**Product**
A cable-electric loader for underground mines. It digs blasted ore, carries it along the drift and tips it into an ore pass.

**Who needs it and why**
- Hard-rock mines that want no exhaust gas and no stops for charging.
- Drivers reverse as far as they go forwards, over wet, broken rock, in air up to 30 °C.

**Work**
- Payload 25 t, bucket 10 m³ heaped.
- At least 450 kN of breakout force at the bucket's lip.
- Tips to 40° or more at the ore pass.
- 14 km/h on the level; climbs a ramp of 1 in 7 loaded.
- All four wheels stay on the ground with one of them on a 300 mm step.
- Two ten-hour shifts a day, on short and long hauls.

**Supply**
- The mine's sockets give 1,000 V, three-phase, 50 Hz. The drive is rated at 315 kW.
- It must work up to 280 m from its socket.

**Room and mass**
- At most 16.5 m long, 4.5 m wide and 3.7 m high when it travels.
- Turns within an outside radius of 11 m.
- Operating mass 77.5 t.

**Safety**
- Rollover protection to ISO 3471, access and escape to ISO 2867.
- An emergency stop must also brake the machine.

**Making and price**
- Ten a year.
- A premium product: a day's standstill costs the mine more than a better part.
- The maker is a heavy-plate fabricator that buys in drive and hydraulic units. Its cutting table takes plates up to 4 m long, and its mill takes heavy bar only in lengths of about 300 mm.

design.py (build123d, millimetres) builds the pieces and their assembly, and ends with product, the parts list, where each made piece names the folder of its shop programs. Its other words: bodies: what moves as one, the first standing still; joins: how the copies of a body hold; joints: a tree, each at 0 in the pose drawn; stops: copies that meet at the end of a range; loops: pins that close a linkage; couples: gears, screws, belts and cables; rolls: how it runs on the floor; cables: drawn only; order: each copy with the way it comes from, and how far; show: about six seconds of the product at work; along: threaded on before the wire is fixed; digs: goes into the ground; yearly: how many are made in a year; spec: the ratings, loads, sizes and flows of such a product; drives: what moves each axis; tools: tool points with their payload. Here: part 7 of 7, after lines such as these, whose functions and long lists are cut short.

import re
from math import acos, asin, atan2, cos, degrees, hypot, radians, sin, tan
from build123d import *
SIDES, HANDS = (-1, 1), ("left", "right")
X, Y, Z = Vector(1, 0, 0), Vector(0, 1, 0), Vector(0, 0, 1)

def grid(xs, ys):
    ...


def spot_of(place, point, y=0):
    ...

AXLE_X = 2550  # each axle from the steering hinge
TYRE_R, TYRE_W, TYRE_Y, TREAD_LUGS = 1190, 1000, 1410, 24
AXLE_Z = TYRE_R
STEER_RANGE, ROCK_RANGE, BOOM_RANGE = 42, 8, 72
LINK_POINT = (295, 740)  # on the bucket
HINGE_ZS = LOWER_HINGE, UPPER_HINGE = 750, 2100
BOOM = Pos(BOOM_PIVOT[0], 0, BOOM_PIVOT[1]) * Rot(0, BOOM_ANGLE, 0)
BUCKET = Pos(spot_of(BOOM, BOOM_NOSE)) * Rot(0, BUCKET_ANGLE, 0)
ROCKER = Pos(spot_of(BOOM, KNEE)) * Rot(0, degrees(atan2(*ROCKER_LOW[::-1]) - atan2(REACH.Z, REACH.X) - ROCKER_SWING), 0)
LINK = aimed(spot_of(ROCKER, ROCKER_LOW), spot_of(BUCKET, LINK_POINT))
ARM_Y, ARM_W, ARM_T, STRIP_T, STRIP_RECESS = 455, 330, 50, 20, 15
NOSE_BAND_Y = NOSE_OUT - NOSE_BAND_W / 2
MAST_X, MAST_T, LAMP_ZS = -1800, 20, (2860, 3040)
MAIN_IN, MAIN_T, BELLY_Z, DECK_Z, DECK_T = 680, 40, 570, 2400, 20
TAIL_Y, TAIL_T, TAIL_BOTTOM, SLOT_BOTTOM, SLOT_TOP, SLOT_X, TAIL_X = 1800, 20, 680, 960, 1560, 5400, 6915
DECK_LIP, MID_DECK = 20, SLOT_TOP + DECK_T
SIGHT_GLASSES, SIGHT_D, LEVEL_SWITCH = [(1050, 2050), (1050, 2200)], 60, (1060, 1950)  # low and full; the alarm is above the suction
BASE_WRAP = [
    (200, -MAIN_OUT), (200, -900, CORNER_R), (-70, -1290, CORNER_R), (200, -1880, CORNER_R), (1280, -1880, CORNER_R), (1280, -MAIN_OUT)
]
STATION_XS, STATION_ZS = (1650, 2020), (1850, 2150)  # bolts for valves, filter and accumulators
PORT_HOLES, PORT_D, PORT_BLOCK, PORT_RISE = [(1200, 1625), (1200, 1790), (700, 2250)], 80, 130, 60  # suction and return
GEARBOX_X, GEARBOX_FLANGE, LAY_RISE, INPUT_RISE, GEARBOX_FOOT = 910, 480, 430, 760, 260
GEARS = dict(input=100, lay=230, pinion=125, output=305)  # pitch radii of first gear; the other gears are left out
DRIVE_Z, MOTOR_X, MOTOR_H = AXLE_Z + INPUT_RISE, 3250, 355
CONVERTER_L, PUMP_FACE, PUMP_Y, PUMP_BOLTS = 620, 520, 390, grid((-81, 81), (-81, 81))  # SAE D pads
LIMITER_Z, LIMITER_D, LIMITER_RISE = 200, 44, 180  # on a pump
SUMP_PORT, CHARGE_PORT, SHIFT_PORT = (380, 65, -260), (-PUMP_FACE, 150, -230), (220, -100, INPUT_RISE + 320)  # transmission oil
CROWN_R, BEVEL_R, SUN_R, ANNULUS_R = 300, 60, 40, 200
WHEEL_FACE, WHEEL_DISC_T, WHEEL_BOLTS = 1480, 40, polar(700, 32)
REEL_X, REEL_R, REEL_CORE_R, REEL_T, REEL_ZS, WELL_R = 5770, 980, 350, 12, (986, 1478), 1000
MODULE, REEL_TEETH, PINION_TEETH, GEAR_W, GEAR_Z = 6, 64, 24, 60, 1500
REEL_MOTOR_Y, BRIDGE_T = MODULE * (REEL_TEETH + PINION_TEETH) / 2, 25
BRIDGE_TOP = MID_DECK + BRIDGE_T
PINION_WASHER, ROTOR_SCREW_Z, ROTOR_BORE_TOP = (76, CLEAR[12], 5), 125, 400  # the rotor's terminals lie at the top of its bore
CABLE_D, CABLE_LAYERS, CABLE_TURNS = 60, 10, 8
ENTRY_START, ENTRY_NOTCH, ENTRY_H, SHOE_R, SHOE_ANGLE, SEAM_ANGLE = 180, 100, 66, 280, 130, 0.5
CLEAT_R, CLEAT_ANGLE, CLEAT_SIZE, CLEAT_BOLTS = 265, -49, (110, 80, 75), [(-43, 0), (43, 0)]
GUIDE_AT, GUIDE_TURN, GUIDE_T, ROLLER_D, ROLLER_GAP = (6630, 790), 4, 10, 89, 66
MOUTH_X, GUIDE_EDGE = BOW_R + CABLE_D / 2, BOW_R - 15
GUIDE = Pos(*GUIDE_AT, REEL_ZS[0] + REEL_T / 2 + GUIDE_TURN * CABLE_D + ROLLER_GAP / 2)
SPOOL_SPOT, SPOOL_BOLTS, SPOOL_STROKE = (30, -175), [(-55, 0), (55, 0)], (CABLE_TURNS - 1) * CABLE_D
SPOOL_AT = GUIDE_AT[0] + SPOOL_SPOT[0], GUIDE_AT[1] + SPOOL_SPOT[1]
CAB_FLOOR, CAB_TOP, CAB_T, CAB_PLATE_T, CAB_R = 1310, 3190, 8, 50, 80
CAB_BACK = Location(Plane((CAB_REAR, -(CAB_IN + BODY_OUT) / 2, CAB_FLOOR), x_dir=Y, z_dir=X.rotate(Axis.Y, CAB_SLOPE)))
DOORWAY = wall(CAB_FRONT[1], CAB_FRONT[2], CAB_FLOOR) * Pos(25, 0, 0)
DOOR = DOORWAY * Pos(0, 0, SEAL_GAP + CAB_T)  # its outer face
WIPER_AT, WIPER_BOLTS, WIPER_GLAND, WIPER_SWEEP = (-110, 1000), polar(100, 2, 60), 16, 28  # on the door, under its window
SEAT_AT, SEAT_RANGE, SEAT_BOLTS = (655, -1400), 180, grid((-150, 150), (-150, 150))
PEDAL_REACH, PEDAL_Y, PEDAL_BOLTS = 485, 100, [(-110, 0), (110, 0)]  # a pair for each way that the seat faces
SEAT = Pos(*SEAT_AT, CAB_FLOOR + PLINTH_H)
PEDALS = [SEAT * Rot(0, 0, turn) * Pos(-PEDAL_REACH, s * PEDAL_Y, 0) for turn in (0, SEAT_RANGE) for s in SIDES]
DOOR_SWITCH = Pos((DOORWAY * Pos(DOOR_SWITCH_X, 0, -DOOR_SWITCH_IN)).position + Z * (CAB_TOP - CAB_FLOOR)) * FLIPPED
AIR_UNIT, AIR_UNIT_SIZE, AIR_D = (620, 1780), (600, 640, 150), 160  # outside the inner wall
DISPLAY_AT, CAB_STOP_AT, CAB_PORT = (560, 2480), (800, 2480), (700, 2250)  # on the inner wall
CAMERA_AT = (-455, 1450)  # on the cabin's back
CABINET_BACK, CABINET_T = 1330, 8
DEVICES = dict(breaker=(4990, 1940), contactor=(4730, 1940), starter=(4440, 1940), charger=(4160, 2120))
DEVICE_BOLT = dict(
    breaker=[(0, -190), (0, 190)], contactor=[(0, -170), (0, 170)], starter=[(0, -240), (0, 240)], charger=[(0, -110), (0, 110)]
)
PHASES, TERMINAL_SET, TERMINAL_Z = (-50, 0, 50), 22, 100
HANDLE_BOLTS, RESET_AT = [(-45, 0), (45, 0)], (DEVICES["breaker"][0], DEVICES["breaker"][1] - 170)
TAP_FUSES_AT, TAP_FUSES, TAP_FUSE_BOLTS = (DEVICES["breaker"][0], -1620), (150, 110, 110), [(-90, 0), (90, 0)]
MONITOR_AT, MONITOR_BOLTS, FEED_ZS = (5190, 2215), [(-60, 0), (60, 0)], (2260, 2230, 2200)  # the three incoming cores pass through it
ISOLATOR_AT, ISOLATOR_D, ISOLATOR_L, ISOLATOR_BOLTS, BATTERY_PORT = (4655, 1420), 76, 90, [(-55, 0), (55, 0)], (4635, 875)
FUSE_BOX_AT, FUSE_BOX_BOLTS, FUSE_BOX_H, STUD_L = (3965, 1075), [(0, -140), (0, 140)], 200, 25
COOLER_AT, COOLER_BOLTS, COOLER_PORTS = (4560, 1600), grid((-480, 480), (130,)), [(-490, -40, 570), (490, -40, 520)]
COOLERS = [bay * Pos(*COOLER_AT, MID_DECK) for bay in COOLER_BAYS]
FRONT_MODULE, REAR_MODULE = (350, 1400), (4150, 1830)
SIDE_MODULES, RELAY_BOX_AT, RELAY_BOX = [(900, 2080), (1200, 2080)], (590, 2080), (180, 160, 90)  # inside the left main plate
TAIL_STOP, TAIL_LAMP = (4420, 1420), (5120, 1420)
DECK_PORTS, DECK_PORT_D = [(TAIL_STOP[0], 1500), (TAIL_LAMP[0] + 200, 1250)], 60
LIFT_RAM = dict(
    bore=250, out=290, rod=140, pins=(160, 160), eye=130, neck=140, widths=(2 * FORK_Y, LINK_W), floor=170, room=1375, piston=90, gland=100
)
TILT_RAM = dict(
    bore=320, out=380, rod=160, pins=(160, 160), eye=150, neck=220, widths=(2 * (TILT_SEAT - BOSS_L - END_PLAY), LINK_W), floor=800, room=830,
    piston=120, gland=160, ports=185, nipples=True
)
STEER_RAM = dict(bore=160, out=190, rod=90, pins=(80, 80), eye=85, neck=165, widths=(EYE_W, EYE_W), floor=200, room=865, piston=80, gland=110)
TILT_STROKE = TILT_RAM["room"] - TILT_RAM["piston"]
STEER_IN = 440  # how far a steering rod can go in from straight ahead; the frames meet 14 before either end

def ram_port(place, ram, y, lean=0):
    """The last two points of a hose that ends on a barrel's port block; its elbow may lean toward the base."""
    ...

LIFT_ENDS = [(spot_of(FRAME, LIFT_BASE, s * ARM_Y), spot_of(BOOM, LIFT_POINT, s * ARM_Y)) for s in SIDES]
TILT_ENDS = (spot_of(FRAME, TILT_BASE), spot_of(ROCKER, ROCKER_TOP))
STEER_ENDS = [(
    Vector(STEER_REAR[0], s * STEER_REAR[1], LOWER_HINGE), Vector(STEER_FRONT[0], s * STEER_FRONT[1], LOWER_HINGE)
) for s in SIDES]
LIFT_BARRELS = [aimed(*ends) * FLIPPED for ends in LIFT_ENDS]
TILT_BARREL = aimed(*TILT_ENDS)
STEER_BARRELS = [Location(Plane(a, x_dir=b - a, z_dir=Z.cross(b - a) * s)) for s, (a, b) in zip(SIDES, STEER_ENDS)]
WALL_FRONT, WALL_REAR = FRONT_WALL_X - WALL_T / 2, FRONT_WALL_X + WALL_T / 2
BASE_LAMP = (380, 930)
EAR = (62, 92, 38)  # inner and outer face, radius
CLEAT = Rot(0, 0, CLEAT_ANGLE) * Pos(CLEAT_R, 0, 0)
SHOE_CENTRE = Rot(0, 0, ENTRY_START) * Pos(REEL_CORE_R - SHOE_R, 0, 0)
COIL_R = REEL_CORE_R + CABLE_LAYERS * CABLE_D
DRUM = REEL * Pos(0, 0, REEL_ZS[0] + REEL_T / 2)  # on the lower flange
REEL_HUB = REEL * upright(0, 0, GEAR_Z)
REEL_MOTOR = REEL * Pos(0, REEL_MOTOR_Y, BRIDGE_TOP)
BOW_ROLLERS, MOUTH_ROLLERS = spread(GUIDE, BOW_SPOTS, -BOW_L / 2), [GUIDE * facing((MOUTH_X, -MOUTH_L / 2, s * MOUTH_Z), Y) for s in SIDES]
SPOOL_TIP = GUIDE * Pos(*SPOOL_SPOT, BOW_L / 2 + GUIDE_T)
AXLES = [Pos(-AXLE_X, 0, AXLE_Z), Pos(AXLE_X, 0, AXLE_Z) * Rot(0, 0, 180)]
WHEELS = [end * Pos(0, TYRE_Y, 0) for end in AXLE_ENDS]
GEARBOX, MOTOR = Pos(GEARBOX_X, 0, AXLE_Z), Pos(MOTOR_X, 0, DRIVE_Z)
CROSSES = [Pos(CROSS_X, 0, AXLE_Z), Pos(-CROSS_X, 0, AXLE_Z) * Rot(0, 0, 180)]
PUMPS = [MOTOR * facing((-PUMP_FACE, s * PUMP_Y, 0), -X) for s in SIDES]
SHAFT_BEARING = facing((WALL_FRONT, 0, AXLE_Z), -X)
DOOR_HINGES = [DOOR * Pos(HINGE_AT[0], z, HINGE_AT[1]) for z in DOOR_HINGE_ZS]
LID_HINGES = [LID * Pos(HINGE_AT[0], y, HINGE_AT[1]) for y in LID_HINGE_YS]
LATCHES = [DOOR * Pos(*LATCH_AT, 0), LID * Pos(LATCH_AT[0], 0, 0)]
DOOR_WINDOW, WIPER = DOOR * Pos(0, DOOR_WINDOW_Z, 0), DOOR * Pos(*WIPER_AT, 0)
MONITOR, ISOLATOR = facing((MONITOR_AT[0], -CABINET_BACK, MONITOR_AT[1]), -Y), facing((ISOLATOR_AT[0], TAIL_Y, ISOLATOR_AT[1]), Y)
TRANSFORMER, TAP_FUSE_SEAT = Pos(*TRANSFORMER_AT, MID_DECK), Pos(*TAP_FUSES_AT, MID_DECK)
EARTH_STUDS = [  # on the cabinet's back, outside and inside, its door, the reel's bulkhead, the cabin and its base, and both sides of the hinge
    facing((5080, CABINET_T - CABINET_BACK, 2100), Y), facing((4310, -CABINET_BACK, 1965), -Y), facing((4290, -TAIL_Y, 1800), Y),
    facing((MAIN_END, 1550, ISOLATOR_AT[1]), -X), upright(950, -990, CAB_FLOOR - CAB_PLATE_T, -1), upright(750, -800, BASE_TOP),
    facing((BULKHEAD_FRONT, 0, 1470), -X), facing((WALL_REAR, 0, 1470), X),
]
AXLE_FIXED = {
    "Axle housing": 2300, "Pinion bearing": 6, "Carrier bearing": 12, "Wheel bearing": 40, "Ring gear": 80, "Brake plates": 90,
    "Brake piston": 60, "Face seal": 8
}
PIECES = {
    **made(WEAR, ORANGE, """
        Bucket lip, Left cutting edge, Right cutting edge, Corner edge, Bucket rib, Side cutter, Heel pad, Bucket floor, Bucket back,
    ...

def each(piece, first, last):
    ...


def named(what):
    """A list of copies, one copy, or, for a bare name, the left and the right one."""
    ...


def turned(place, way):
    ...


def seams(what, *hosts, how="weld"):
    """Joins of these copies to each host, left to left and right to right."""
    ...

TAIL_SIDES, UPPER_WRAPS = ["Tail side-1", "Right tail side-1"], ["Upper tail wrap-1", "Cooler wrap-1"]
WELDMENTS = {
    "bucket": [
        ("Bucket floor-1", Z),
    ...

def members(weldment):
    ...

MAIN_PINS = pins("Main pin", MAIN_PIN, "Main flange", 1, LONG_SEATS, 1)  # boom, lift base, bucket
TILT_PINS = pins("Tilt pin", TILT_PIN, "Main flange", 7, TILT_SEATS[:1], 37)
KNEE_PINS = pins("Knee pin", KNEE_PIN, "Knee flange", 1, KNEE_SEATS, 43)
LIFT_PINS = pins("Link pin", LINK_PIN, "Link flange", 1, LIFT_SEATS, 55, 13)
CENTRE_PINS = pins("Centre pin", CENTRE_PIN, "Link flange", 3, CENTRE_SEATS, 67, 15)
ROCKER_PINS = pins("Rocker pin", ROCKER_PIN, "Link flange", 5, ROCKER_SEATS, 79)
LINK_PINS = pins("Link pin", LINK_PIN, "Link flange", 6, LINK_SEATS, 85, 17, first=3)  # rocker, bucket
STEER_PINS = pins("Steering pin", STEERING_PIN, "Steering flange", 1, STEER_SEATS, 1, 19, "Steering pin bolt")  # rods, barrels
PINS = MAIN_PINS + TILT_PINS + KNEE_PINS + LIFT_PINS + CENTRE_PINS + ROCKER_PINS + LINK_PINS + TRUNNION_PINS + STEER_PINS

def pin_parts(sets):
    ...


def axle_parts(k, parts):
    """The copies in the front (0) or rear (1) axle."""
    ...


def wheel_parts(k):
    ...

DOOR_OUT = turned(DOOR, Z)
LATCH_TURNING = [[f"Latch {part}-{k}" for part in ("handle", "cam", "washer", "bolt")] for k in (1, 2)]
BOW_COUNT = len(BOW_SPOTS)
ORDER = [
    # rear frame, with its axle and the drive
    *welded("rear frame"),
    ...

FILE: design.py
JOINS = [
    *(seam for rows in WELDMENTS.values() for what, _, *hosts in rows for seam in seams(what, *hosts)),
    *([one["pin"], one["flange"], "weld"] for one in PINS),
    *seams("Hinge pin half", "Cabin shell-1"), *seams("Hinge socket half", "Door-1"),
    *seams(each("Hinge pin half", 3, 4), "Lid frame-1"), *seams(each("Hinge socket half", 3, 4), "Escape lid-1"),
    *seams("Latch case", ["Door-1", "Escape lid-1"]),
    *seams(each("Main bush", 1, 8), each("Main bush boss", 1, 8), how="press"), *seams("Knee bush", "Rocker hub", how="press"),
    *seams("Link bush", "Link bush boss", how="press"), *seams("Cradle bush", "Cradle boss", how="press"),
    *seams("Hinge bearing outer", "Hinge housing", how="press"),
    *seams("Knee wiper", "Rocker hub", how="press"), *seams("Cradle wiper", "Cradle boss", how="press"),
    *seams(each("Guide bush", 1, 4), "Guide sleeve", how="press"),
    *seams("Spring cotter", "Lock pin", how="snap"), ["Wiper blade-1", "Wiper arm-1", "clamp"],
    *seams("Lock bar-1", ["Lock lug-3", "Lock lug-5"], how="rests"), *seams("Lock pin", ["Lock lug-4", "Lock lug-6"], how="rests"),
    *seams("Reel bearing ring", "Reel stub", how="press"),
    *seams(each("Deck grommet", 1, 4), ["Left mid deck-1", "Right mid deck-1"], how="press"), ["Deck grommet-5", "Right mid deck-1", "press"],
    *seams(each("Core grommet", 1, 3), "Cabinet shell-1", how="press"),
    *seams(each("Loom grommet", 1, 3), ["Cabinet shell-1", *named("Cabinet end")], how="press"),
    *seams("Sheet grommet", ["Cabinet shell-1", "Cabin inner wall-1"], how="press"),
    *seams(each("Frame grommet", 1, 3), ["Main plate-1", "Front wall-1", "Front wall-1"], how="press"),
    *seams(each("Wide gasket", 1, 3), each("Wide pane", 1, 3), ["Cabin shell-1", "Cabin inner wall-1", "Cabin back-1"], how="glue"),
    *seams("Narrow gasket", "Narrow pane", "Cabin shell-1", how="glue"), *seams("Door gasket-1", "Door pane-1", "Door-1", how="glue"),
    *seams(each("Wide pane", 1, 3), each("Wide frame", 1, 3), how="glue"), *seams("Narrow pane", "Narrow frame", how="glue"),
    *seams("Door pane-1", "Door frame-1", how="glue"), *seams("Lid seal-1", "Lid frame-1", how="glue"),
    *seams("Door seal-1", "Cabin shell-1", how="glue"), *seams("Cabinet seal-1", "Cabinet rebate-1", how="glue"),
    *seams("Rubbing strip", TAIL_SIDES, how="glue"), *seams("Short rubbing strip", TAIL_SIDES, how="glue"),
]

# ---------------------------------------------------------------- cables and hoses
#
# 1000 V 3~ 50 Hz, 400 A: mine network, trailing cable, slip rings, main breaker (earth leakage, pilot loop), contactor,
#   soft starter, motor (315 kW, 220 A); single cores of 120 mm2. The earth core ends on a stud on the cabinet; earth leads
#   go on to the motor, the cabinet's door, the cabin and the front frame. The pilot core goes over the fifth ring to the breaker's
#   monitor, which closes the loop to earth: if pilot or earth core breaks, the supply drops out.
# 230 V, 27 A: three taps of 250 mm from the breaker to fuses of 10 A, and the transformer, all in the cabinet; from its own fuses
#   to the charger and the cabin's air conditioner.
# 24 V, 125 A, minus on the frame: charger, and two batteries with the main fuse in their plus and the isolator in their minus lead.
#   The charger's fuse (10 A) feeds the cabinet board and the cable monitor. The fuse box feeds the four fans (17 A each), the marker
#   lamps and, with 16 mm2, the relay box. That has a fuse of 10 A and a cable for each of: front, gearbox and steering board, display,
#   mast lamps (8.3 A) and cabin lamps (6.3 A); it switches the lamps as the display says. Every lead holds both poles; those to boards,
#   monitor and display hold CAN and the stop loop as well.
# Each board has six outputs, four inputs and two for thermistors:
#   front: boom and bucket solenoids (4); lift and tilt encoders (2).
#   steering: steering (2), service and park brake (2), both pumps' limiters, impeller clutch; steering encoder, two brake pressures
#     and oil level (4), the oil's thermistor.
#   gearbox: forward, reverse and three range solenoids, lock-up (6); two speed sensors, the oil's thermistor.
#   cabinet: reel (2), guide (2), soft starter, fan relays; reel (2), guide and motor encoders; motor thermistors.
# Joysticks, pedals, camera, seat and door switch report to the display, which also switches the wiper (1.7 A). With the door open
#   the brakes are on and nothing steers.
# Power: each pump's limiter holds it to 800 N m, which is 1,920 at the motor for both (302 of its 315 kW): they give full flow up to
#   18 MPa, and 275 l/min each at 28. Whenever the cable monitor reads more than 220 A, the steering board turns the limiters down and
#   slips the impeller clutch, so that crowding and curling share the motor's 2,005 N m; the priority valve keeps the steering fed.
# Heat: the wound cable is hottest in the middle of its pack, where no probe can lie. The cable monitor works that temperature out from
#   the probe in the core, the current, and the layers that the reel's encoder counts: at a lasting 110 A it is 135 K above the probe
#   under ten layers, 80 under six and 45 under four. At 80 C it has the power turned down, and at 90 C it opens the stop loop.
#   In air of 30 C that leaves 68, 87 and 113 A for good. The loader draws 110 A over a cycle, which a cold, full drum bears for
#   12 hours; for longer work on short hauls the spare cable is laid out on the floor.
# The three stop buttons lie in series with the contactor's coil and each board's supply switch: the motor stops, every solenoid
#   drops out, and the springs apply the brakes. A board opens that switch itself if an output doesn't follow it.
# Oil: two pumps give 430 l/min each. The left one feeds the priority valve, which reduces to 22 MPa for steering, brakes and reel;
#   its spare flow is carried over, through a check valve, to the boom and bucket valve, which the right one feeds too (28 MPa).
#   Both valves return to the filter, which sends up to 250 l/min through the first cooler.
# Transmission oil: the charge pump draws from the strainer at the bottom of the gearbox's sump. Its regulator holds 2 MPa in the line
#   to the shift valves, and passes the rest through the converter and the second cooler to the gearbox's bearings.
# The hoses that flex are compact spiral hose for a radius of 210. Those to the tilt cylinder hang in loops of 1,400, whose ends are
#   770 to 1,030 apart; the three big ones cross the hinge in bows of 1,150, whose ends are 890 to 1,090 apart.
# Three dead turns of the trailing cable stay on the drum, and relieve the cleat at its inner end.
# Hose fittings, clamps, drain and load-sense lines and the fire bottle's lines are left out

BEND = 3.3


def cable(d, finish, *runs):
    """Straight runs through corners, each run on one body, with bends of BEND diameters; it hangs free between two runs."""
    through = []
    for body, corners in runs:
        corners = [Vector(corner) for corner in corners]
        ways = [(b - a).normalized() for a, b in zip(corners, corners[1:])]
        cuts = [0, *(BEND * d * tan(radians(u.get_angle(v)) / 2) for u, v in zip(ways, ways[1:])), 0]
        for k, way in enumerate(ways):
            ends = corners[k] + way * cuts[k], corners[k + 1] - way * cuts[k + 1]
            through += [[body, list(end), list(way)] for end in ends[: 1 + ((ends[1] - ends[0]).length > 1)]]
    return {"d": d, "finish": finish, "through": through}


def rear(*corners):
    return "rear frame", corners


def front(*corners):
    return "front frame", corners


def power(d, *runs):
    return cable(d, "orange rubber", *runs)


def lead(d, *runs):
    return cable(d, "grey plastic", *runs)


def earth(d, *runs):
    return cable(d, "green plastic", *runs)


def off_stud(k, lead):
    """The tip of an earth stud, and a point this far out from it."""
    return [(EARTH_STUDS[k - 1] * Pos(0, 0, STUD_L + z)).position for z in (0, lead)]


def hose(d, *runs):
    return cable(d, "black rubber", *runs)


PANEL_Y, GLAND_Y = -CABINET_BACK - TERMINAL_Z, -CABINET_BACK - 30


def terminal(name, x, end):
    """A top (1) or bottom (-1) terminal in the cabinet."""
    return DEVICES[name][0] + x, PANEL_Y, DEVICES[name][1] + end * (DEVICE_BOLT[name][1][1] - TERMINAL_SET)


def above(point, z):
    return point[0], point[1], z


def jumper(one, other, z):
    return rear(one, above(one, z), above(other, z), other)


def from_rear_board(x, z, *corners):
    """Out of a lower gland of the rear module, and through the cabinet's back at height z."""
    start = (REAR_MODULE[0] + x, GLAND_Y, REAR_MODULE[1] - 48)
    return rear(start, (start[0], GLAND_Y - 4, z), (start[0], -1150, z), *corners)


def from_front_board(y, end, *corners):
    start = (WALL_REAR + 30, FRONT_MODULE[0] + y, FRONT_MODULE[1] + end * 48)
    return front(start, *corners)


def left_channel(y, z):
    """From behind the cabinet into the frame, and forward along its left plate."""
    return (3940, -1000, z), (3940, y, z)


def from_side_board(k, x, end, z, *corners):
    """Out of a gland of the gearbox (0) or steering (1) module, and up or down to height z."""
    start = SIDE_MODULES[k][0] + x, 30 - MAIN_IN, SIDE_MODULES[k][1] + end * 48
    return rear(start, above(start, z), *corners)


def from_relay_box(x, y, z, *corners):
    start = x, y, RELAY_BOX_AT[1] + (RELAY_BOX[1] if z > RELAY_BOX_AT[1] else -RELAY_BOX[1]) / 2
    return rear(start, above(start, z), *corners)


def to_cabin(x, y, dx, dz, *corners):
    """From the relay box through the frame's grommet, this far off its middle; the corners go on from there."""
    port = CAB_PORT[0] + dx, y, CAB_PORT[1] + dz
    return from_relay_box(x, y, port[2], port, (port[0], corners[0][1], port[2]), *corners)


def over_hinge(x, z, *corners):
    """A lead from the relay box to the front frame; it crosses on the hinge's axis, so that no turn pulls it."""
    return from_relay_box(x, -635, z, (x, -560, z), (480, -500, z), (480, 0, z), (340, 0, z)), front((-340, 0, z), (-440, 0, z), *corners)


def from_fuse_box(x, y, z, *corners):
    return rear((x, y, FUSE_TOP), (x, y, z), *corners)


def into_cooler(k, x, y, z, lead=250):
    """The last two points of what comes to a cooler's back."""
    return [(COOLERS[k] * Pos(x, y - off, z)).position for off in (lead, 0)]


def hinge_bow(side, z):
    """The end of a big hose's run in the rear frame, and its run into the valve on the other side of the hinge."""
    return [(600, side * 470, z), (480, side * 400, z)], [(WALL_REAR + 40, -side * 100, z), (WALL_FRONT, -side * 100, z)]


def over_shoe():
    """The trailing cable from the first turn into its cleat."""
    seats = [DRUM * SHOE_CENTRE * Rot(0, 0, SHOE_ANGLE * k / 5) * Pos(SHOE_R + CABLE_D / 2, 0, CABLE_D / 2) for k in range(5)]
    seats += [DRUM * CLEAT * Pos(0, y, CABLE_D / 2) for y in (-CLEAT_SIZE[1] / 2, CLEAT_SIZE[1] / 2 - 20)]
    return {"d": CABLE_D, "finish": "black rubber", "through": [["reel", list(seat.position), list(turned(seat, Y))] for seat in seats]}


def from_cleat(x, z):
    """A core from the cleat, this far off the cable's middle, up through the stub to its slip ring."""
    foot = CABLE_D / 2 + z
    corners = [(x, CLEAT_SIZE[1] / 2, foot), (x, 140 - z, foot), (x, 140 - z, 260 + 1.3 * x), (x - CLEAT_R, -z, 260 + 1.3 * x)]
    points = [(DRUM * CLEAT * Pos(corner)).position for corner in corners]
    return "reel", [*points, above(tuple(points[-1]), BRIDGE_TOP + ROTOR_BORE_TOP)]


def on_transformer(y):
    """A terminal, and a point in front of it."""
    return [(TRANSFORMER * Pos(x, y, 415)).position for x in (-100, -145)]


def on_isolator(x, lead):
    return [(ISOLATOR * Pos(x, 0, -ISOLATOR_L - STUD_L - z)).position for z in (0, lead)]


def on_limiter(k, way, lead):
    """The plug on a pump's solenoid, and a point this far out from it."""
    plug = (PUMPS[k] * Pos(0, 15 - LIMITER_RISE, LIMITER_Z)).position + way * (LIMITER_D / 2)
    return [plug, plug + way * lead]


WIPER_LEAD_X = -200  # it crosses to the door upright, near the hinges
CORE_D, FUSE_TOP, POLE_Z, TAP_TOP = 20, MID_DECK + FUSE_BOX_H, MID_DECK + 240, MID_DECK + TAP_FUSES[2]
SUMP, CHARGE, SHIFT = ((unit * Pos(port)).position for unit, port in ((GEARBOX, SUMP_PORT), (MOTOR, CHARGE_PORT), (GEARBOX, SHIFT_PORT)))
FAIRLEAD, CABLE_Z = Vector(GUIDE_AT) - Vector(REEL_X + 75, 0), GUIDE.position.Z - (ROLLER_GAP - CABLE_D) / 2
TANGENT = (FAIRLEAD.normalized() * (COIL_R + CABLE_D / 2)).rotate(Axis.Z, degrees(acos((COIL_R + CABLE_D / 2) / FAIRLEAD.length)))
POWER = [
    cable(
        CABLE_D, "black rubber",
        ("guide", [
            (REEL_X + TANGENT.X, TANGENT.Y, CABLE_Z), (REEL_X + FAIRLEAD.X, FAIRLEAD.Y, CABLE_Z),
            (GUIDE_AT[0] + MOUTH_X + 40, FAIRLEAD.Y, CABLE_Z), (GUIDE_AT[0] + MOUTH_X + 140, FAIRLEAD.Y, CABLE_Z - 50)
        ]),  # Grab handle
        rear((8400, FAIRLEAD.Y, CABLE_D / 2), (8700, FAIRLEAD.Y, CABLE_D / 2))
    ),
    over_shoe(),
    *(kind(CORE_D, from_cleat(x, z)) for kind, (x, z) in zip((power, power, power, earth), grid((-12, 12), (-12, 12)))),
    lead(6, from_cleat(-4, 32)),
    *(
        power(CORE_D, rear((REEL_X, -230, z), (REEL_X, PANEL_Y, z), above(terminal("breaker", x, 1), z), terminal("breaker", x, 1)))
        for x, z in zip(PHASES, FEED_ZS)
    ),
    lead(6, rear(
        (REEL_X, -230, 2160), (REEL_X, -1465, 2160), (5500, -1465, 2215), (5300, -1465, 2215), (5120, -1465, 2215), (5120, -1465, 2040),
        (DEVICES["breaker"][0] + 105, -1465, 2040)
    )),
    *(power(CORE_D, jumper(terminal("breaker", x, -1), terminal("contactor", -x, -1), z)) for x, z in zip(PHASES, (1685, 1660, 1635))),
    *(power(CORE_D, jumper(terminal("contactor", x, 1), terminal("starter", -x, 1), z)) for x, z in zip(PHASES, (2240, 2262, 2284))),
    *(
        power(CORE_D, rear(start, above(start, 1625), (start[0], -1150, 1625), (4270 + x, -950, 2080), (4270 + x, -600, 2080)))
        for x in PHASES for start in [terminal("starter", x, -1)]
    ),
    earth(CORE_D, rear((REEL_X, -230, 2100), (REEL_X, -1150, 2100), *off_stud(1, 147)[::-1])),
    earth(16, rear(off_stud(1, 0)[0] - Y * 12 - Z * 8, (5080, -1309, 2000), (4700, -1000, 2000), (4370, -900, 2000), (4370, -600, 2000))),
    earth(10, rear(off_stud(2, 0)[0] + Y * 11 - Z * 9, (4310, -1344, 1850), *off_stud(3, 150)[::-1])),
    earth(10, rear(*off_stud(5, 50), *off_stud(6, 50)[::-1])),
    earth(10, rear(*off_stud(7, 60)), front(*off_stud(8, 60)[::-1])),
    *(
        power(8, rear(start, (start.X, -1590, start.Z), (start.X, -1590, TAP_TOP)))
        for x in PHASES for start in [Vector(terminal("breaker", x, -1)) + Vector(0, -5, 15)]
    ),
    power(12, rear((5040, -1650, TAP_TOP), (5040, -1650, 1995), (5120, -1665, 1995), on_transformer(-120)[0])),
    power(12, rear(*on_transformer(-60), (5120, -1700, 2256), (4110, -1700, 2268), (4110, PANEL_Y, 2268), terminal("charger", -50, 1))),
    power(14, rear(
        terminal("charger", 50, 1), (4210, PANEL_Y, 2275), (4210, -1660, 2275), (4875, -1660, 2225), (4875, 600, 2225), (4875, 770, 2000),
        (3965, 770, 1920), (3965, 980, 1920), (3965, 980, FUSE_TOP)
    )),
    hose(14, rear(terminal("charger", 50, -1), (4210, PANEL_Y, 1965), (4310, PANEL_Y, 1965), off_stud(2, 0)[0])),
    power(14, jumper((4150, 875, POLE_Z), (3965, 1015, FUSE_TOP), 1880)),
    power(14, jumper((4150, 1275, POLE_Z), (4400, 1275, POLE_Z), 1880)),
    hose(14, rear(
        (4400, 875, POLE_Z), (4400, 875, 1880), (*BATTERY_PORT, 1880), (*BATTERY_PORT, ISOLATOR_AT[1]), on_isolator(-20, 0)[0]
    )),
    hose(14, rear(*on_isolator(20, 115), off_stud(4, 0)[0])),
    power(8, rear(
        terminal("charger", -50, -1), (4110, PANEL_Y, 1990), (REAR_MODULE[0] - 35, GLAND_Y, 1935),
        (REAR_MODULE[0] - 35, GLAND_Y, REAR_MODULE[1] + 48)
    )),
    power(14, from_fuse_box(
        3995, 1000, 2100, (4200, 900, 2230), (4200, 640, 2230), (4050, 640, 2345), (520, 640, 2345), (520, -635, 2345), (520, -635, 2160)
    )),
    power(12, rear(
        *on_transformer(0), (5120, -1570, 2160), (4850, -1570, 2215), (4850, -1100, 2225), (4400, -860, 2245), (4400, -660, 2245),
        (4250, -660, 2365), (850, -660, 2365), (704, -540, 2365), (704, -540, 2228), (704, -830, 2228),
        (704, -830, AIR_UNIT[1] + AIR_UNIT_SIZE[1] / 2 - 15)
    )),
]
PLINTH_LEAD = SEAT.position.Z + 30
LEADS = [
    # trunk, and the relay box's feeds
    lead(8, from_rear_board(-38, 1645, *left_channel(-600, 2335), (560, -600, 2335), (560, -600, 2160))),
    lead(10, *over_hinge(520, 1848, (-450, 315, 1848), (-450, 315, FRONT_MODULE[1] + 48))),
    *(
        lead(10, from_side_board(k, -35, -1, z, (x, -650, z), (x, -650, RELAY_BOX_AT[1] - RELAY_BOX[1] / 2)))
        for k, x, z in ((0, 660, 1960), (1, 640, 1940))
    ),
    lead(8, to_cabin(615, -655, -14, -10, (600, -940, 2240), (600, -940, 2405))),
    # gearbox board
    lead(12, from_side_board(0, -35, 1, 2260, (865, -150, 2260))),
    lead(6, from_side_board(0, 35, 1, 2335, (3000, -650, 2335), (3000, -200, 2335), (3000, -200, 2187))),
    lead(8, from_side_board(0, 35, -1, 1990, (935, -247, 1990))),
    # steering board
    lead(12, from_side_board(1, 35, 1, 2260, (1540, -620, 2260), (1540, -620, 2200))),
    lead(
        6, from_side_board(1, 30, -1, 1900, (1400, -640, 1860), (1400, -640, 1000), (1340, -250, 900), (1340, -250, 800)),
        ("left steering barrel", ram_port(STEER_BARRELS[0] * Pos(-55, 0, 0), STEER_RAM, 0))
    ),
    lead(6, from_side_board(
        1, 40, -1, 1985, (1340, -600, 1985), (1340, -600, 2300), (1340, 500, 2300), (LEVEL_SWITCH[0], 540, 2100),
        (LEVEL_SWITCH[0], 540, LEVEL_SWITCH[1]), (LEVEL_SWITCH[0], MAIN_IN - 60, LEVEL_SWITCH[1])
    )),
    lead(8, from_side_board(1, -29, 1, 2305, (2530, -650, 2305), *on_limiter(0, -Y, 238)[::-1])),
    lead(6, rear(*on_limiter(0, X, 100), *on_limiter(1, X, 100)[::-1])),
    lead(6, from_side_board(1, -41, 1, 2320, (2940, -650, 2320), (2940, -200, 2320), (2940, -200, 2187))),
    # cabinet board: fan relays, guide, motor, reel, cable monitor with the coil's probe, soft starter and stop loop
    lead(6, from_rear_board(
        -29, 1660, (4121, -1200, 1875), (5260, -1200, 1875), (5260, 1230, 1875), (4000, 1230, 1900), (4000, 1170, 1900), (4000, 1170, FUSE_TOP)
    )),
    lead(8, from_rear_board(
        29, 1645, (4179, -1130, 1825), (5430, -1130, 1825), (5600, -500, 1825), (6300, -500, 1825), (SPOOL_AT[0], 300, 1850),
        (SPOOL_AT[0], SPOOL_AT[1] - 100, 1850)
    )),
    lead(6, from_rear_board(36, 1660, (4186, -950, 2000), (4186, -600, 2000))),
    lead(8, from_rear_board(
        43, 1675, (4193, -1150, 1850), (5450, -1150, 1850), (5450, REEL_MOTOR_Y, 1800), (REEL_X - 85, REEL_MOTOR_Y, 1800)
    )),
    lead(5, from_rear_board(
        35, 1690, (4185, -1175, 1925), (4838, -1175, 1925), (4838, -1175, 2245), (4838, -1378, 2245), (5100, -1378, 2165), (5150, -1378, 2165)
    )),
    lead(5, rear(
        (REEL_X - 230, 0, 1925), (5460, 0, 1925), (5460, -1250, 2215), (5460, -1395, 2215), (5320, -1395, 2215), (5280, -1380, 2165),
        (5230, -1380, 2165)
    )),
    lead(5, ("reel", [
        (REEL_X + 298, 0, sum(REEL_ZS) / 2), (REEL_X + 270, 0, sum(REEL_ZS) / 2), (REEL_X + 200, 60, 1340), (REEL_X + 23, 21, 1340),
        (REEL_X + 23, 21, BRIDGE_TOP + ROTOR_BORE_TOP)
    ])),
    lead(6, rear((REAR_MODULE[0] + 43, GLAND_Y, REAR_MODULE[1] + 48), (4193, GLAND_Y, 1920), (4260, -1420, 1920), (4335, -1420, 1920))),
    lead(6, rear((RESET_AT[0], -TAIL_Y, RESET_AT[1]), (RESET_AT[0], -1700, RESET_AT[1]), (RESET_AT[0], -1700, 1850), (RESET_AT[0], -1510, 1850))),
    lead(6, rear(
        (REAR_MODULE[0] + 35, GLAND_Y, REAR_MODULE[1] + 48), (4185, GLAND_Y, 1950), (4185, -1680, 1950), (4420, -1680, 1650),
        (4420, -1500, 1650), (4420, -1500, TAIL_STOP[1]), (4420, -1650, TAIL_STOP[1])
    )),
    lead(6, rear(
        (4430, -1650, 1440), (4430, -1510, 1440), (4430, -1510, 1610), (4730, -1700, 1610), (4730, -1700, 1940), (4730, -1562, 1940)
    )),
    lead(6, from_rear_board(
        -43, 1675, (4107, -1200, 1900), (5280, -1200, 1900), (5280, 1380, 1900), (4420, 1330, 1900), (4420, 1330, 1630), (4420, 1500, 1630),
        (4420, 1500, TAIL_STOP[1]), (4420, 1650, TAIL_STOP[1])
    )),
    # marker lamps and fans
    *(
        lead(6, from_fuse_box(
            3930 + 8 * s, 1170, z, (3930 + 8 * s, y, z), *dict.fromkeys([(x, y, z), (x, s * y, z)]), (x, s * y, TAIL_LAMP[1]),
            (TAIL_LAMP[0], s * 1500, TAIL_LAMP[1]), (TAIL_LAMP[0], s * 1650, TAIL_LAMP[1])
        ))
        for s, z in zip(SIDES, (1975, 1960)) for x, y in DECK_PORTS[1:]
    ),
    *(
        lead(10, from_fuse_box(3965, y, z, (3965, 1320, z), (COOLER_AT[0] + dx, 1320, z), (COOLER_AT[0] + dx, 1390, z)))
        for dx, y, z in ((-260, 1165, 1915), (260, 1135, 1940))
    ),
    *(
        lead(10, from_fuse_box(4000, y, z, (4060, 1215, z), (5450, 1215, z), *into_cooler(1, dx, -210, 320)))
        for dx, y, z in ((-260, 1140, 1995), (260, 1115, 2015))
    ),
    # cabin
    lead(6, rear((670, -940, 2480), (CAB_STOP_AT[0] - 36, -940, 2480))),
    lead(6, rear((560, -930, 2405), (560, -930, 2200), (655, -930, 2100), (655, -930, PLINTH_LEAD), (655, -1300, PLINTH_LEAD))),
    *(lead(6, rear(*((pedal * Pos(x, y, 30)).position for x, y in ((PEDAL_REACH - 95, -s * 70), (200, 0), (80, 0)))))
      for s, pedal in zip(2 * SIDES, PEDALS)),
    lead(6, rear(
        (470, -930, 2555), (470, -930, 3165), (400, -1010, 3165), (200, -1100, 3165),
        DOOR_SWITCH.position + Vector(80, 0, -25), DOOR_SWITCH.position + Vector(20, 0, -25)
    )),
    lead(
        6,
        rear((490, -930, 2555), (490, -930, 3148), (410, -1025, 3148), (208, -1115, 3148), *(
            (DOORWAY * Pos(WIPER_LEAD_X, z, -60)).position for z in (3148 - CAB_FLOOR, 1500)
        )),
        ("door", [(DOOR * Pos(x, z, depth)).position for x, z, depth in (
            (WIPER_LEAD_X, 1100, -60), (WIPER_LEAD_X, WIPER_AT[1], -60), (*WIPER_AT, -60), (*WIPER_AT, -20)
        )]),
    ),
    lead(5, rear(
        (640, -950, 2405), (640, -950, 2275), (690, -950, 2275), (690, -890, 2275), (690, -890, 3130),
        *((CAB_BACK * Pos(x, rise, 15)).position for x, rise in ((515, 1850), (CAMERA_AT[0], 1850), (CAMERA_AT[0], CAMERA_AT[1] + 16)))
    )),
    lead(6, to_cabin(630, -640, 2, 22, (702, -880, 3150), (160, -880, 3150), (-165, -1130, 3150), (-225, -1175, 3150))),
    lead(6, to_cabin(645, -625, 14, 12, (714, -870, 3160), (1670, -870, 3160), (1670, -1790, 3160), (1700, -1790, 3160))),
    lead(6, to_cabin(
        660, -610, 20, -2, (1130, -800, 2248), (1130, -800, BASE_LAMP[1]), (480, -1600, BASE_LAMP[1]),
        (420, -1810, BASE_LAMP[1]), (420, BASE_WRAP[3][1], BASE_LAMP[1])
    )),
    # front frame
    lead(10, from_front_board(
        35, 1, (-450, 385, 1690), (-500, 365, 1690), (-640, 340, 1690), (-810, 330, 1390), (-810, 40, 1390), (-740, 40, 1390), (-740, 40, 1460)
    )),
    lead(
        6,
        from_front_board(
            -35, -1, (-450, 315, 1300), (-400, 250, 1300), (-400, 250, 1700), (-450, 330, 1700), (-600, 330, 1700), (-600, 455, 1550),
            (-600, 455, 1400)
        ),  # Stop button
        ("right lift barrel", ram_port(LIFT_BARRELS[1] * Pos(-55, 0, 0), LIFT_RAM, 0))
    ),
    lead(
        6,
        from_front_board(
            35, -1, (-450, 385, 1300), (-400, 440, 1300), (-400, 440, 1675), (-450, 350, 1675), (-620, 330, 1675), (-830, 310, 1360),
            (-830, 90, 1360), (-880, 90, 1330)
        ),  # Stop button
        ("tilt barrel", ram_port(TILT_BARREL, TILT_RAM, 90, lean=1))
    ),
    *(
        lead(7, *over_hinge(
            x, z, (-430, s * 350, z), (-430, s * 350, 1722), (-560, s * 350, 1722), (-560, s * 635, 1722), (-1090, s * 635, 1722),
            (-1090, s * 780, 1722), (-1100, s * 780, 2400), (-1600, s * 820, 2800), (MAST_X - 50, s * 820, LAMP_ZS[0]),
            (MAST_X - 50, s * (NOSE_BAND_Y + 62.5), LAMP_ZS[0])
        ))
        for s, x, z in zip(SIDES, (540, 555), (1838, 1829))
    ),
    *(lead(6, front(*((MAST_X - 70, s * NOSE_BAND_Y, z - way * 62) for z, way in zip(LAMP_ZS, SIDES)))) for s in SIDES),
]
PORT_END, PORT_Y = PORT_BLOCK / 2, MAIN_IN - PORT_RISE
SUCTIONS, TANK_RETURN = [(x + PORT_END, PORT_Y, z) for x, z in PORT_HOLES[:2]], (PORT_HOLES[2][0] + PORT_END, PORT_Y, PORT_HOLES[2][1])
PRESSURE_BOW, CARRY_BOW, RETURN_BOW = hinge_bow(1, 1695), hinge_bow(-1, 1770), hinge_bow(-1, 1610)
HOSES = [
    # tank to pumps, and pumps to valves
    hose(90, rear(SUCTIONS[0], (1500, PORT_Y, SUCTIONS[0][2]), (1780, 300, 1640), (2050, 320, 1950), (2330, 340, 1950))),
    hose(90, rear(SUCTIONS[1], (1590, PORT_Y, 1790), (1560, -280, 1770), (1960, -330, 1790), (2220, -340, 1950), (2330, -340, 1950))),
    hose(50, rear((2400, -390, 2120), (2400, -390, 2320), (2100, -300, 2290), (1740, -250, 2130), (1740, -480, 2130))),
    hose(50, rear((2400, 390, 2120), (2400, 390, 2320), (1500, 360, 2320), (900, 470, 1695), *PRESSURE_BOW[0]), front(*PRESSURE_BOW[1])),
    hose(50, rear((1510, -515, 1935), (920, -515, 1935), (730, -470, 1770), *CARRY_BOW[0]), front(*CARRY_BOW[1])),
    # back to the filter, through the cooler, and to the tank
    hose(
        76, rear((1650, 435, 2195), (1650, -50, 2195), (1420, -380, 2195), (1100, -470, 1610), *RETURN_BOW[0]), front(*RETURN_BOW[1])
    ),
    hose(40, rear((1580, -480, 2112), (1580, 300, 2112), (1590, 454, 2150))),
    hose(40, rear(
        (1700, 448, 2245), (1880, 280, 2250), (2150, 250, 2250), (2420, 560, 2250), (3050, 540, 2300), (3940, 540, 2300), (3940, 1000, 2300),
        *into_cooler(0, *COOLER_PORTS[0], 160)
    )),
    hose(40, rear(
        *into_cooler(0, *COOLER_PORTS[1])[::-1], (4300, 1200, 2180), (4300, 580, 2180), (2400, 600, 2200), (2150, 300, 2200), (1880, 330, 2200),
        (1730, 472, 2200)
    )),
    hose(76, rear((1550, 570, 2215), (1100, PORT_Y, TANK_RETURN[2]), TANK_RETURN)),
    # sump to charge pump, regulator to shift valves, and from the converter through the second cooler to the gearbox
    hose(50, rear(SUMP, SUMP + Y * 175, (1330, 250, 1660), (1900, 150, 1660), CHARGE - X * 400, CHARGE)),
    hose(25, rear((MOTOR_X - PUMP_FACE, -170, 2070), (1500, -170, 2040), (1330, -100, 2150), SHIFT + X * 170, SHIFT)),
    hose(32, rear((3000, 100, 2243), (3000, 100, 2370), (3300, 290, 2370), (4900, 290, 2370), (5400, 900, 2300), *into_cooler(1, *COOLER_PORTS[0]))),
    hose(32, rear(
        (GEARBOX_X + 350, 170, 2070), (2250, 170, 2070), (2550, 170, 2320), (2900, 330, 2370), (4880, 330, 2370), (5500, 750, 2240),
        (6200, 450, 2200), *into_cooler(1, *COOLER_PORTS[1])
    )),
    # cylinders
    *(
        hose(
            48, front((x, s * 165, 1800), (x, s * ARM_Y + y, 1800), (x, s * ARM_Y + y, 1600)),
            (f"{hand} lift barrel", ram_port(place, LIFT_RAM, -y))
        )
        for hand, s, place in zip(HANDS, SIDES, LIFT_BARRELS) for x, y in ((-660, -30 * s), (-720, 30 * s))
    ),
    *(
        hose(54, front((-720, y, 1460), (-720, y, 1310), (-835, y, 1230)), ("tilt barrel", ram_port(TILT_BARREL, TILT_RAM, y, lean=1)))
        for y in (-135, 135)
    ),
    *(
        hose(
            28, rear((x, -540, 1800), (x, -540, 1500), (x, -300, 1000 + y), (x - 200, s * 60, 950 + y)),
            (f"{hand} steering barrel", ram_port(place, STEER_RAM, -s * y))
        )
        for hand, s, place in zip(HANDS, SIDES, STEER_BARRELS) for x, y in ((1610 + 45 * s, -25), (1645 + 45 * s, 25))
    ),
    # accumulators, the two brake circuits, the reel and its guide
    hose(12, rear((1790, -560, 2170), (1840, -560, 2170), (1840, -530, 2290), (1920, -530, 2320), (STATION_XS[1] - 45, -530, 2320))),
    hose(12, rear(
        (1790, -560, 2070), (1870, -560, 2070), (1870, -420, 2120), (1870, -400, 2335), (1870, 0, 2365), (1870, 530, 2365),
        (STATION_XS[1] - 45, 530, 2320)
    )),
    hose(
        12, rear((1770, -480, 1850), (1770, -150, 1850), (2400, -150, 1790)),
        ("cradle", [(AXLE_X, -100, 1660), (AXLE_X, -100, AXLE_Z + 420)])
    ),
    hose(
        12, rear((1510, -600, 1815), (455, -600, 1815), (455, 0, 1815), (340, 0, 1815)),
        front(
            (-340, 0, 1815), (-410, 0, 1815), (-410, -335, 1815), (-410, -335, 1685), (-600, -335, 1685), (-810, -330, 1385),
            (-810, -70, 1385), (-1900, -70, 1420), (-2218, -120, 1420)
        )
    ),
    *(hose(38, rear(
        (1600 + 2 * x, -520, 2200), (1600 + 2 * x, -520, 2375), (1850, -450 - x, 2375), (4650, -450 - x, 2375), (5000, -200 - x, 2320),
        (5400 + x, 500 - x, 2000), (REEL_X - x, 700 - x, 1790), (REEL_X - x, REEL_MOTOR_Y + 190, 1790)
    )) for x in (-22, 22)),
    *(hose(14, rear((REEL_X + 55, y, 1790), (5950, y, 1790), (6450, y + 150, 1790), (SPOOL_AT[0] - 30, y + 150, 1790))) for y in (385, 415)),
]
CABLES = POWER + LEADS + HOSES

# ---------------------------------------------------------------- how it moves

CORNERS = ("front left", "front right", "rear left", "rear right")
HUB_RATIO, BEVEL_RATIO = 1 + ANNULUS_R / SUN_R, CROWN_R / BEVEL_R
BODIES = {
    "rear frame": members("rear frame"),
    "front frame": [
        *members("front frame"), *axle_parts(0, AXLE_FIXED), *each("Axle bolt", 1, 16),
        *pin_parts(MAIN_PINS[:4] + TILT_PINS + CENTRE_PINS + STEER_PINS[:2]), *named("Hinge spacer"),
        *named("Hinge bearing inner"), "Shaft bearing-1", *each("Shaft bearing bolt", 1, 4), "Main valve-1", *each("Valve bolt", 1, 4),
        "Module box-1", "Module lid-1", "Valve board-1", *each("Board screw", 1, 4), *each("Lid screw", 1, 4), *each("Panel bolt", 9, 10),
        *members("left guard"), *members("right guard"), *each("Guard bolt", 1, 12),
        "Left guard edge-1", "Right guard edge-1", *each("Edge bolt", 1, 12), *named("Mud flap"), *each("Flap bolt", 1, 6),
        *each("Guard washer", 1, 18), *each("Frame grommet", 2, 3), *each("Work lamp", 1, 4), *each("Lamp bolt", 1, 4),
    ],
    "boom": [
        *members("boom"), *each("Main bush", 1, 8), *each("Pivot seal", 1, 8), *each("Boom plug", 1, 10), *named("Flush plug"),
        *pin_parts(KNEE_PINS + LIFT_PINS),
    ],
    "bucket": members("bucket") + pin_parts(MAIN_PINS[4:] + LINK_PINS[1:]),
    "rocker": [*members("rocker"), *named("Knee bush"), *named("Knee seal"), *named("Knee wiper"), *pin_parts(ROCKER_PINS + LINK_PINS[:1])],
    "link": [*members("link"), *named("Link bush"), *each("Pivot seal", 9, 12)],
    "tilt barrel": ["Tilt barrel-1"],
    "tilt rod": ["Tilt rod-1"],
    **{
        f"{hand} {ram.lower()} {part}": [f"{ram} {part}-{k}"]
        for k, hand in enumerate(HANDS, 1) for ram in ("Lift", "Steering") for part in ("barrel", "rod")
    },
    "cradle": [
        *members("cradle"), *named("Cradle bush"), *named("Cradle seal"), *named("Cradle wiper"), *axle_parts(1, AXLE_FIXED),
        *each("Axle bolt", 17, 32),
    ],
    **{
        f"{corner} wheel": [*wheel_parts(k), f"Wheel hub-{k}", f"Brake discs-{k}", *each("Wheel bolt", (k - 1) * n + 1, k * n)]
        for k, corner in enumerate(CORNERS, 1) for n in [len(WHEEL_BOLTS)]
    },
    **{f"{corner} half shaft": [f"Half shaft-{k}"] for k, corner in enumerate(CORNERS, 1)},
    "front differential": ["Differential-1"],
    "rear differential": ["Differential-2"],
    # the converter slips as the machine starts and digs; here it is locked up
    "input shaft": [
        "Motor rotor-1", "Impeller-1", "Turbine-1", "Upper cardan-1", "Upper slip yoke-1", "Gearbox input-1", *each("Cardan bolt", 1, 8)
    ],
    "layshaft": ["Gearbox layshaft-1"],
    "drive shaft": ["Gearbox output-1", "Rear cardan-1", "Rear slip yoke-1", "Axle pinion-2", "Flange yoke-1", *each("Cardan bolt", 9, 20)],
    "rear cross": ["Cardan cross-1"],
    "cardan sleeve": ["Cardan sleeve-1"],
    "cardan spline": ["Cardan spline-1"],
    "front cross": ["Cardan cross-2"],
    "front shaft": ["Flange yoke-2", "Front cardan-1", "Front slip yoke-1", "Axle pinion-1", *each("Cardan bolt", 21, 28)],
    "reel": [
        *members("reel"), "Cable coil-1", "Reel gear-1", *each("Gear bolt", 1, 6), *named("Reel bearing ring"), "Slip ring rotor-1",
        "Rotor screw-1", "Cable cleat-1", *named("Cleat bolt"),
    ],
    "reel pinion": ["Reel pinion-1", "Reel motor shaft-1", "Pinion washer-1", "Pinion bolt-1"],
    "guide": [
        *members("guide"), *each("Guide bush", 1, 4), *each("Bow axle", 1, BOW_COUNT), *each("Bow bolt", 1, 2 * BOW_COUNT),
        *named("Roller axle"), *each("Roller bolt", 1, 4), "Spool rod-1", "Spool bolt-1",
    ],
    **{f"bow roller {k}": [f"Bow roller-{k}"] for k in range(1, BOW_COUNT + 1)},
    **{f"level roller {k}": [f"Guide roller-{k}"] for k in (1, 2)},
    "door": [
        *members("door"), *named("Hinge socket half"), "Latch case-1", "Door pane-1", "Door gasket-1", "Wiper motor-1", *named("Wiper bolt")
    ],
    "wiper": ["Wiper arm-1", "Wiper blade-1"],
    "latch": LATCH_TURNING[0],
    "escape lid": ["Escape lid-1", *each("Hinge socket half", 3, 4), "Latch case-2"],
    "lid latch": LATCH_TURNING[1],
    "seat": ["Seat-1", *named("Joystick")],
}


def hinge(moves, on, at, axis, name=None, **more):
    return {"name": name or moves, "type": "hinge", "on": on, "moves": moves, "at": list(at), "axis": list(axis), **more}


def slide(moves, on, place, limits, name=None):
    return {
        "name": name or moves, "type": "slide", "on": on, "moves": moves, "at": list(place.position), "axis": list(turned(place, X)),
        "range": limits
    }


def loop(one, other, at, axis):
    return {"between": [one, other], "at": list(at), "axis": list(axis)}


def geared(follows, drive, ratio, follower, driver):
    return {"follows": follows, "drive": drive, "ratio": ratio, "between": [follower, driver], "unit": True}


AXLE_HOSTS = ("front frame", "front frame", "cradle", "cradle")
LIFT_STROKE, STEER_STROKE = (ram["room"] - ram["piston"] for ram in (LIFT_RAM, STEER_RAM))
JOINTS = [
    hinge("front frame", "rear frame", (0, 0, LOWER_HINGE), Z, "steer", range=[-STEER_RANGE, STEER_RANGE]),
    hinge("boom", "front frame", BOOM.position, Y, range=[-BOOM_RANGE, 0]),
    hinge("bucket", "boom", BUCKET.position, Y),
    hinge("rocker", "boom", ROCKER.position, Y),
    hinge("link", "rocker", LINK.position, Y),
    hinge("tilt barrel", "front frame", TILT_ENDS[0], Y),
    slide("tilt rod", "tilt barrel", TILT_BARREL, [-TILT_STROKE, 0], "tilt"),
    *(hinge(f"{hand} lift barrel", "front frame", place.position, Y) for hand, place in zip(HANDS, LIFT_BARRELS)),
    *(slide(f"{hand} lift rod", f"{hand} lift barrel", place, [-LIFT_STROKE, 0]) for hand, place in zip(HANDS, LIFT_BARRELS)),
    *(hinge(f"{hand} steering barrel", "rear frame", place.position, Z) for hand, place in zip(HANDS, STEER_BARRELS)),
    *(
        slide(f"{hand} steering rod", f"{hand} steering barrel", place, [-STEER_IN, STEER_STROKE - STEER_IN])
        for hand, place in zip(HANDS, STEER_BARRELS)
    ),
    hinge("cradle", "rear frame", AXLES[1].position, X, "rock", range=[-ROCK_RANGE, ROCK_RANGE], holds_by="load"),  # the ground moves it
    *(
        hinge(f"{corner} {part}", host, wheel.position, Y)
        for corner, host, wheel in zip(CORNERS, AXLE_HOSTS, WHEELS) for part in ("wheel", "half shaft")
    ),
    hinge("front differential", "front frame", AXLES[0].position, Y),
    hinge("rear differential", "cradle", AXLES[1].position, Y),
    hinge("input shaft", "rear frame", (GEARBOX_X, 0, DRIVE_Z), X),
    hinge("layshaft", "rear frame", (GEARBOX_X, 0, AXLE_Z + LAY_RISE), X),
    hinge("drive shaft", "rear frame", GEARBOX.position, X, "travel"),
    hinge("rear cross", "drive shaft", CROSSES[0].position, Y),
    hinge("cardan sleeve", "rear cross", CROSSES[0].position, Z),
    slide("cardan spline", "cardan sleeve", CROSSES[0], [-5, 50]),
    hinge("front cross", "cardan spline", CROSSES[1].position, Z),
    hinge("front shaft", "front frame", SHAFT_BEARING.position, X),
    # the reel's valve keeps the cable taut; it is not geared to the wheels
    hinge("reel", "rear frame", REEL_HUB.position, Z),
    hinge("reel pinion", "rear frame", REEL_MOTOR.position, Z),
    slide("guide", "rear frame", SPOOL_TIP * Rot(0, -90, 0), [-GUIDE_TURN * CABLE_D, SPOOL_STROKE - GUIDE_TURN * CABLE_D], "spool"),

    *(hinge(f"bow roller {k}", "guide", seat.position, Z) for k, seat in enumerate(BOW_ROLLERS, 1)),
    *(hinge(f"level roller {k}", "guide", seat.position, Y) for k, seat in enumerate(MOUTH_ROLLERS, 1)),
    hinge(
        "door", "rear frame", DOOR_HINGES[0].position, -Z, range=[0, 90], after={"latch": 180},
        holds_by=["Hinge socket half-1", "Hinge pin half-1"]
    ),
    hinge("wiper", "door", WIPER.position, -DOOR_OUT, range=[0, WIPER_SWEEP]),
    hinge("latch", "door", LATCHES[0].position, DOOR_OUT, holds_by=["Latch handle-1", "Latch case-1"]),
    hinge(
        "escape lid", "rear frame", LID_HINGES[0].position, X, range=[0, 90], after={"lid latch": 180},
        holds_by=["Hinge socket half-3", "Hinge pin half-3"]
    ),
    hinge("lid latch", "escape lid", LATCHES[1].position, Z, holds_by=["Latch handle-2", "Latch case-2"]),
    hinge("seat", "rear frame", SEAT.position, Z, range=[0, SEAT_RANGE], holds_by=["Seat-1", "Seat base-1"]),
]
LOOPS = [
    loop("tilt rod", "rocker", TILT_ENDS[1], Y),
    loop("link", "bucket", spot_of(BUCKET, LINK_POINT), Y),
    *(loop(f"{hand} lift rod", "boom", ends[1], Y) for hand, ends in zip(HANDS, LIFT_ENDS)),
    *(loop(f"{hand} steering rod", "front frame", ends[1], Z) for hand, ends in zip(HANDS, STEER_ENDS)),
    *(loop("front cross", "front shaft", CROSSES[1].position + Y * (s * (EAR[0] + EAR[1]) / 2), Y) for s in SIDES),
]
COUPLES = [
    # first gear, straight ahead: in a turn the differentials let the half shafts part
    geared("layshaft", "travel", -GEARS["output"] / GEARS["pinion"], "Gearbox layshaft-1", "Gearbox output-1"),
    geared("input shaft", "layshaft", -GEARS["lay"] / GEARS["input"], "Gearbox input-1", "Gearbox layshaft-1"),
    geared("front differential", "front shaft", 1 / BEVEL_RATIO, "Differential-1", "Axle pinion-1"),
    geared("rear differential", "travel", 1 / BEVEL_RATIO, "Differential-2", "Axle pinion-2"),
    *(
        geared(f"{corner} half shaft", f"{corner.split()[0]} differential", 1, f"Half shaft-{k}", f"Differential-{(k + 1) // 2}")
        for k, corner in enumerate(CORNERS, 1)
    ),
    *(
        geared(f"{corner} wheel", f"{corner} half shaft", 1 / HUB_RATIO, f"Wheel hub-{k}", f"Half shaft-{k}")
        for k, corner in enumerate(CORNERS, 1)
    ),
    {"follows": "reel pinion", "drive": "reel", "ratio": -REEL_TEETH / PINION_TEETH, "between": ["Reel pinion-1", "Reel gear-1"]},
]
DRIVES = [
    # The motor's 2,005 N m give this torque in first gear, and 2.2 times as much at the converter's stall.
    # The speed is top gear's 16.2 km/h, and the brakes sit in the wheel hubs
    {"joint": "travel", "by": ["Motor stator-1", "Motor rotor-1"], "rated": 11200, "peak": 24700, "speed": 6500, "brake": True},
    # At 22 MPa the pair gives 315 kN m at full lock, and 410 straight ahead.
    {"joint": "steer", "by": ["Steering barrel-1", "Steering rod-1"], "rated": 315000, "peak": 400000, "speed": 12, "brake": True},
    {"joint": "boom", "by": ["Lift barrel-1", "Lift rod-1"], "rated": 2200000, "peak": 3850000, "speed": 8.2, "brake": True},
    # At 28 MPa it pulls with the rated force and pushes with the peak; 520 kN at the lip takes 25 MPa.
    # Boom and bucket have these speeds up to 18 and 21 MPa; above that the pumps' limiters slow them, to 5.2 deg/s and 114 mm/s at 28.
    {"joint": "tilt", "by": ["Tilt barrel-1", "Tilt rod-1"], "rated": 1690000, "peak": 2250000, "speed": 150, "brake": True},
    # At 17 and 22 MPa. The full drum (1,330 kg m2) takes 3,500 N m to follow 2.5 m/s2, and 1,200 more to pull the cable with 1.3 kN.
    {"joint": "reel", "by": ["Reel motor-1", "Reel motor shaft-1"], "rated": 4000, "peak": 5200, "speed": 740, "brake": True},
    # At 22 MPa; the empty drum asks 115 mm/s at top speed.
    {"joint": "spool", "by": ["Spool barrel-1", "Spool rod-1"], "rated": 29000, "peak": 43000, "speed": 150, "brake": True},
    {"joint": "wiper", "by": ["Wiper motor-1", "Wiper arm-1"], "rated": 8, "peak": 25, "speed": 60, "brake": True},  # its worm holds it
]
CARRYING, TIPPING = -68, -40  # into an ore pass it tips with its pin 2.8 m up
DIGGING = dict(boom=-71.5, tilt=-557)  # the bucket lies flat on the floor


def pose(seconds, boom=0, tilt=0, steer=0, ahead=0):
    """A step of the work cycle; the reel pays out what the machine drives ahead, and the guide follows the turns."""
    travel, reel = -degrees(ahead / TYRE_R) * HUB_RATIO * BEVEL_RATIO, -degrees(ahead / COIL_R)
    moves = {"boom": boom, "tilt": tilt, "steer": steer, "travel": travel, "reel": reel, "spool": CABLE_D * reel / 360}
    return {"move": moves, "seconds": seconds}


product = {
    "name": "Cable-electric underground mining loader",
    "yearly": 10,
    "pieces": PIECES,
    "bodies": BODIES,
    "joins": JOINS,
    "joints": JOINTS,
    "loops": LOOPS,
    "couples": COUPLES,
    "drives": DRIVES,
    "stops": [
        {"joint": "rock", "at": ROCK_RANGE, "between": ["Cradle saddle-2", "Main plate-2"]},
        {"joint": "rock", "at": -ROCK_RANGE, "between": ["Cradle saddle-1", "Main plate-1"]},
        *({"joint": "steer", "at": -s * STEER_RANGE, "between": [f"Steering stop-{k}", f"Main plate-{k}"]} for k, s in enumerate(SIDES, 1)),
        {"joint": "door", "at": 90, "between": ["Hinge socket half-1", "Hinge pin half-1"]},
        {"joint": "escape lid", "at": 90, "between": ["Hinge socket half-3", "Hinge pin half-3"]},
        *({"joint": "seat", "at": at, "between": ["Seat-1", "Seat base-1"]} for at in (0, SEAT_RANGE)),
    ],
    "tools": [{"on": "Bucket floor-1", "at": list(spot_of(BUCKET, (-950, 250))), "payload_kg": 25000}],
    "rolls": {
        "along": [1, 0, 0], "wheels": [[f"{corner} wheel", f"Tyre-{k}"] for k, corner in enumerate(CORNERS, 1)],
        "driven_by": "rear left wheel",  # all four are driven
    },
    "digs": members("bucket"),
    "order": ORDER,
    "cables": CABLES,
    "show": [
        pose(0.8, tilt=-TILT_STROKE),
        pose(0.4, tilt=-300),
        pose(1.2, **DIGGING),
        pose(0.8, **DIGGING, ahead=1500),
        pose(0.6, boom=CARRYING, ahead=1500),
        pose(0.9, boom=CARRYING, steer=STEER_RANGE),
        pose(0.6, boom=TIPPING),
        pose(0.6, boom=TIPPING, tilt=-TILT_STROKE),
        pose(1.1),
    ],
    "spec": {"grams": 77500000, "volts": 1000, "watts": 315000},
}
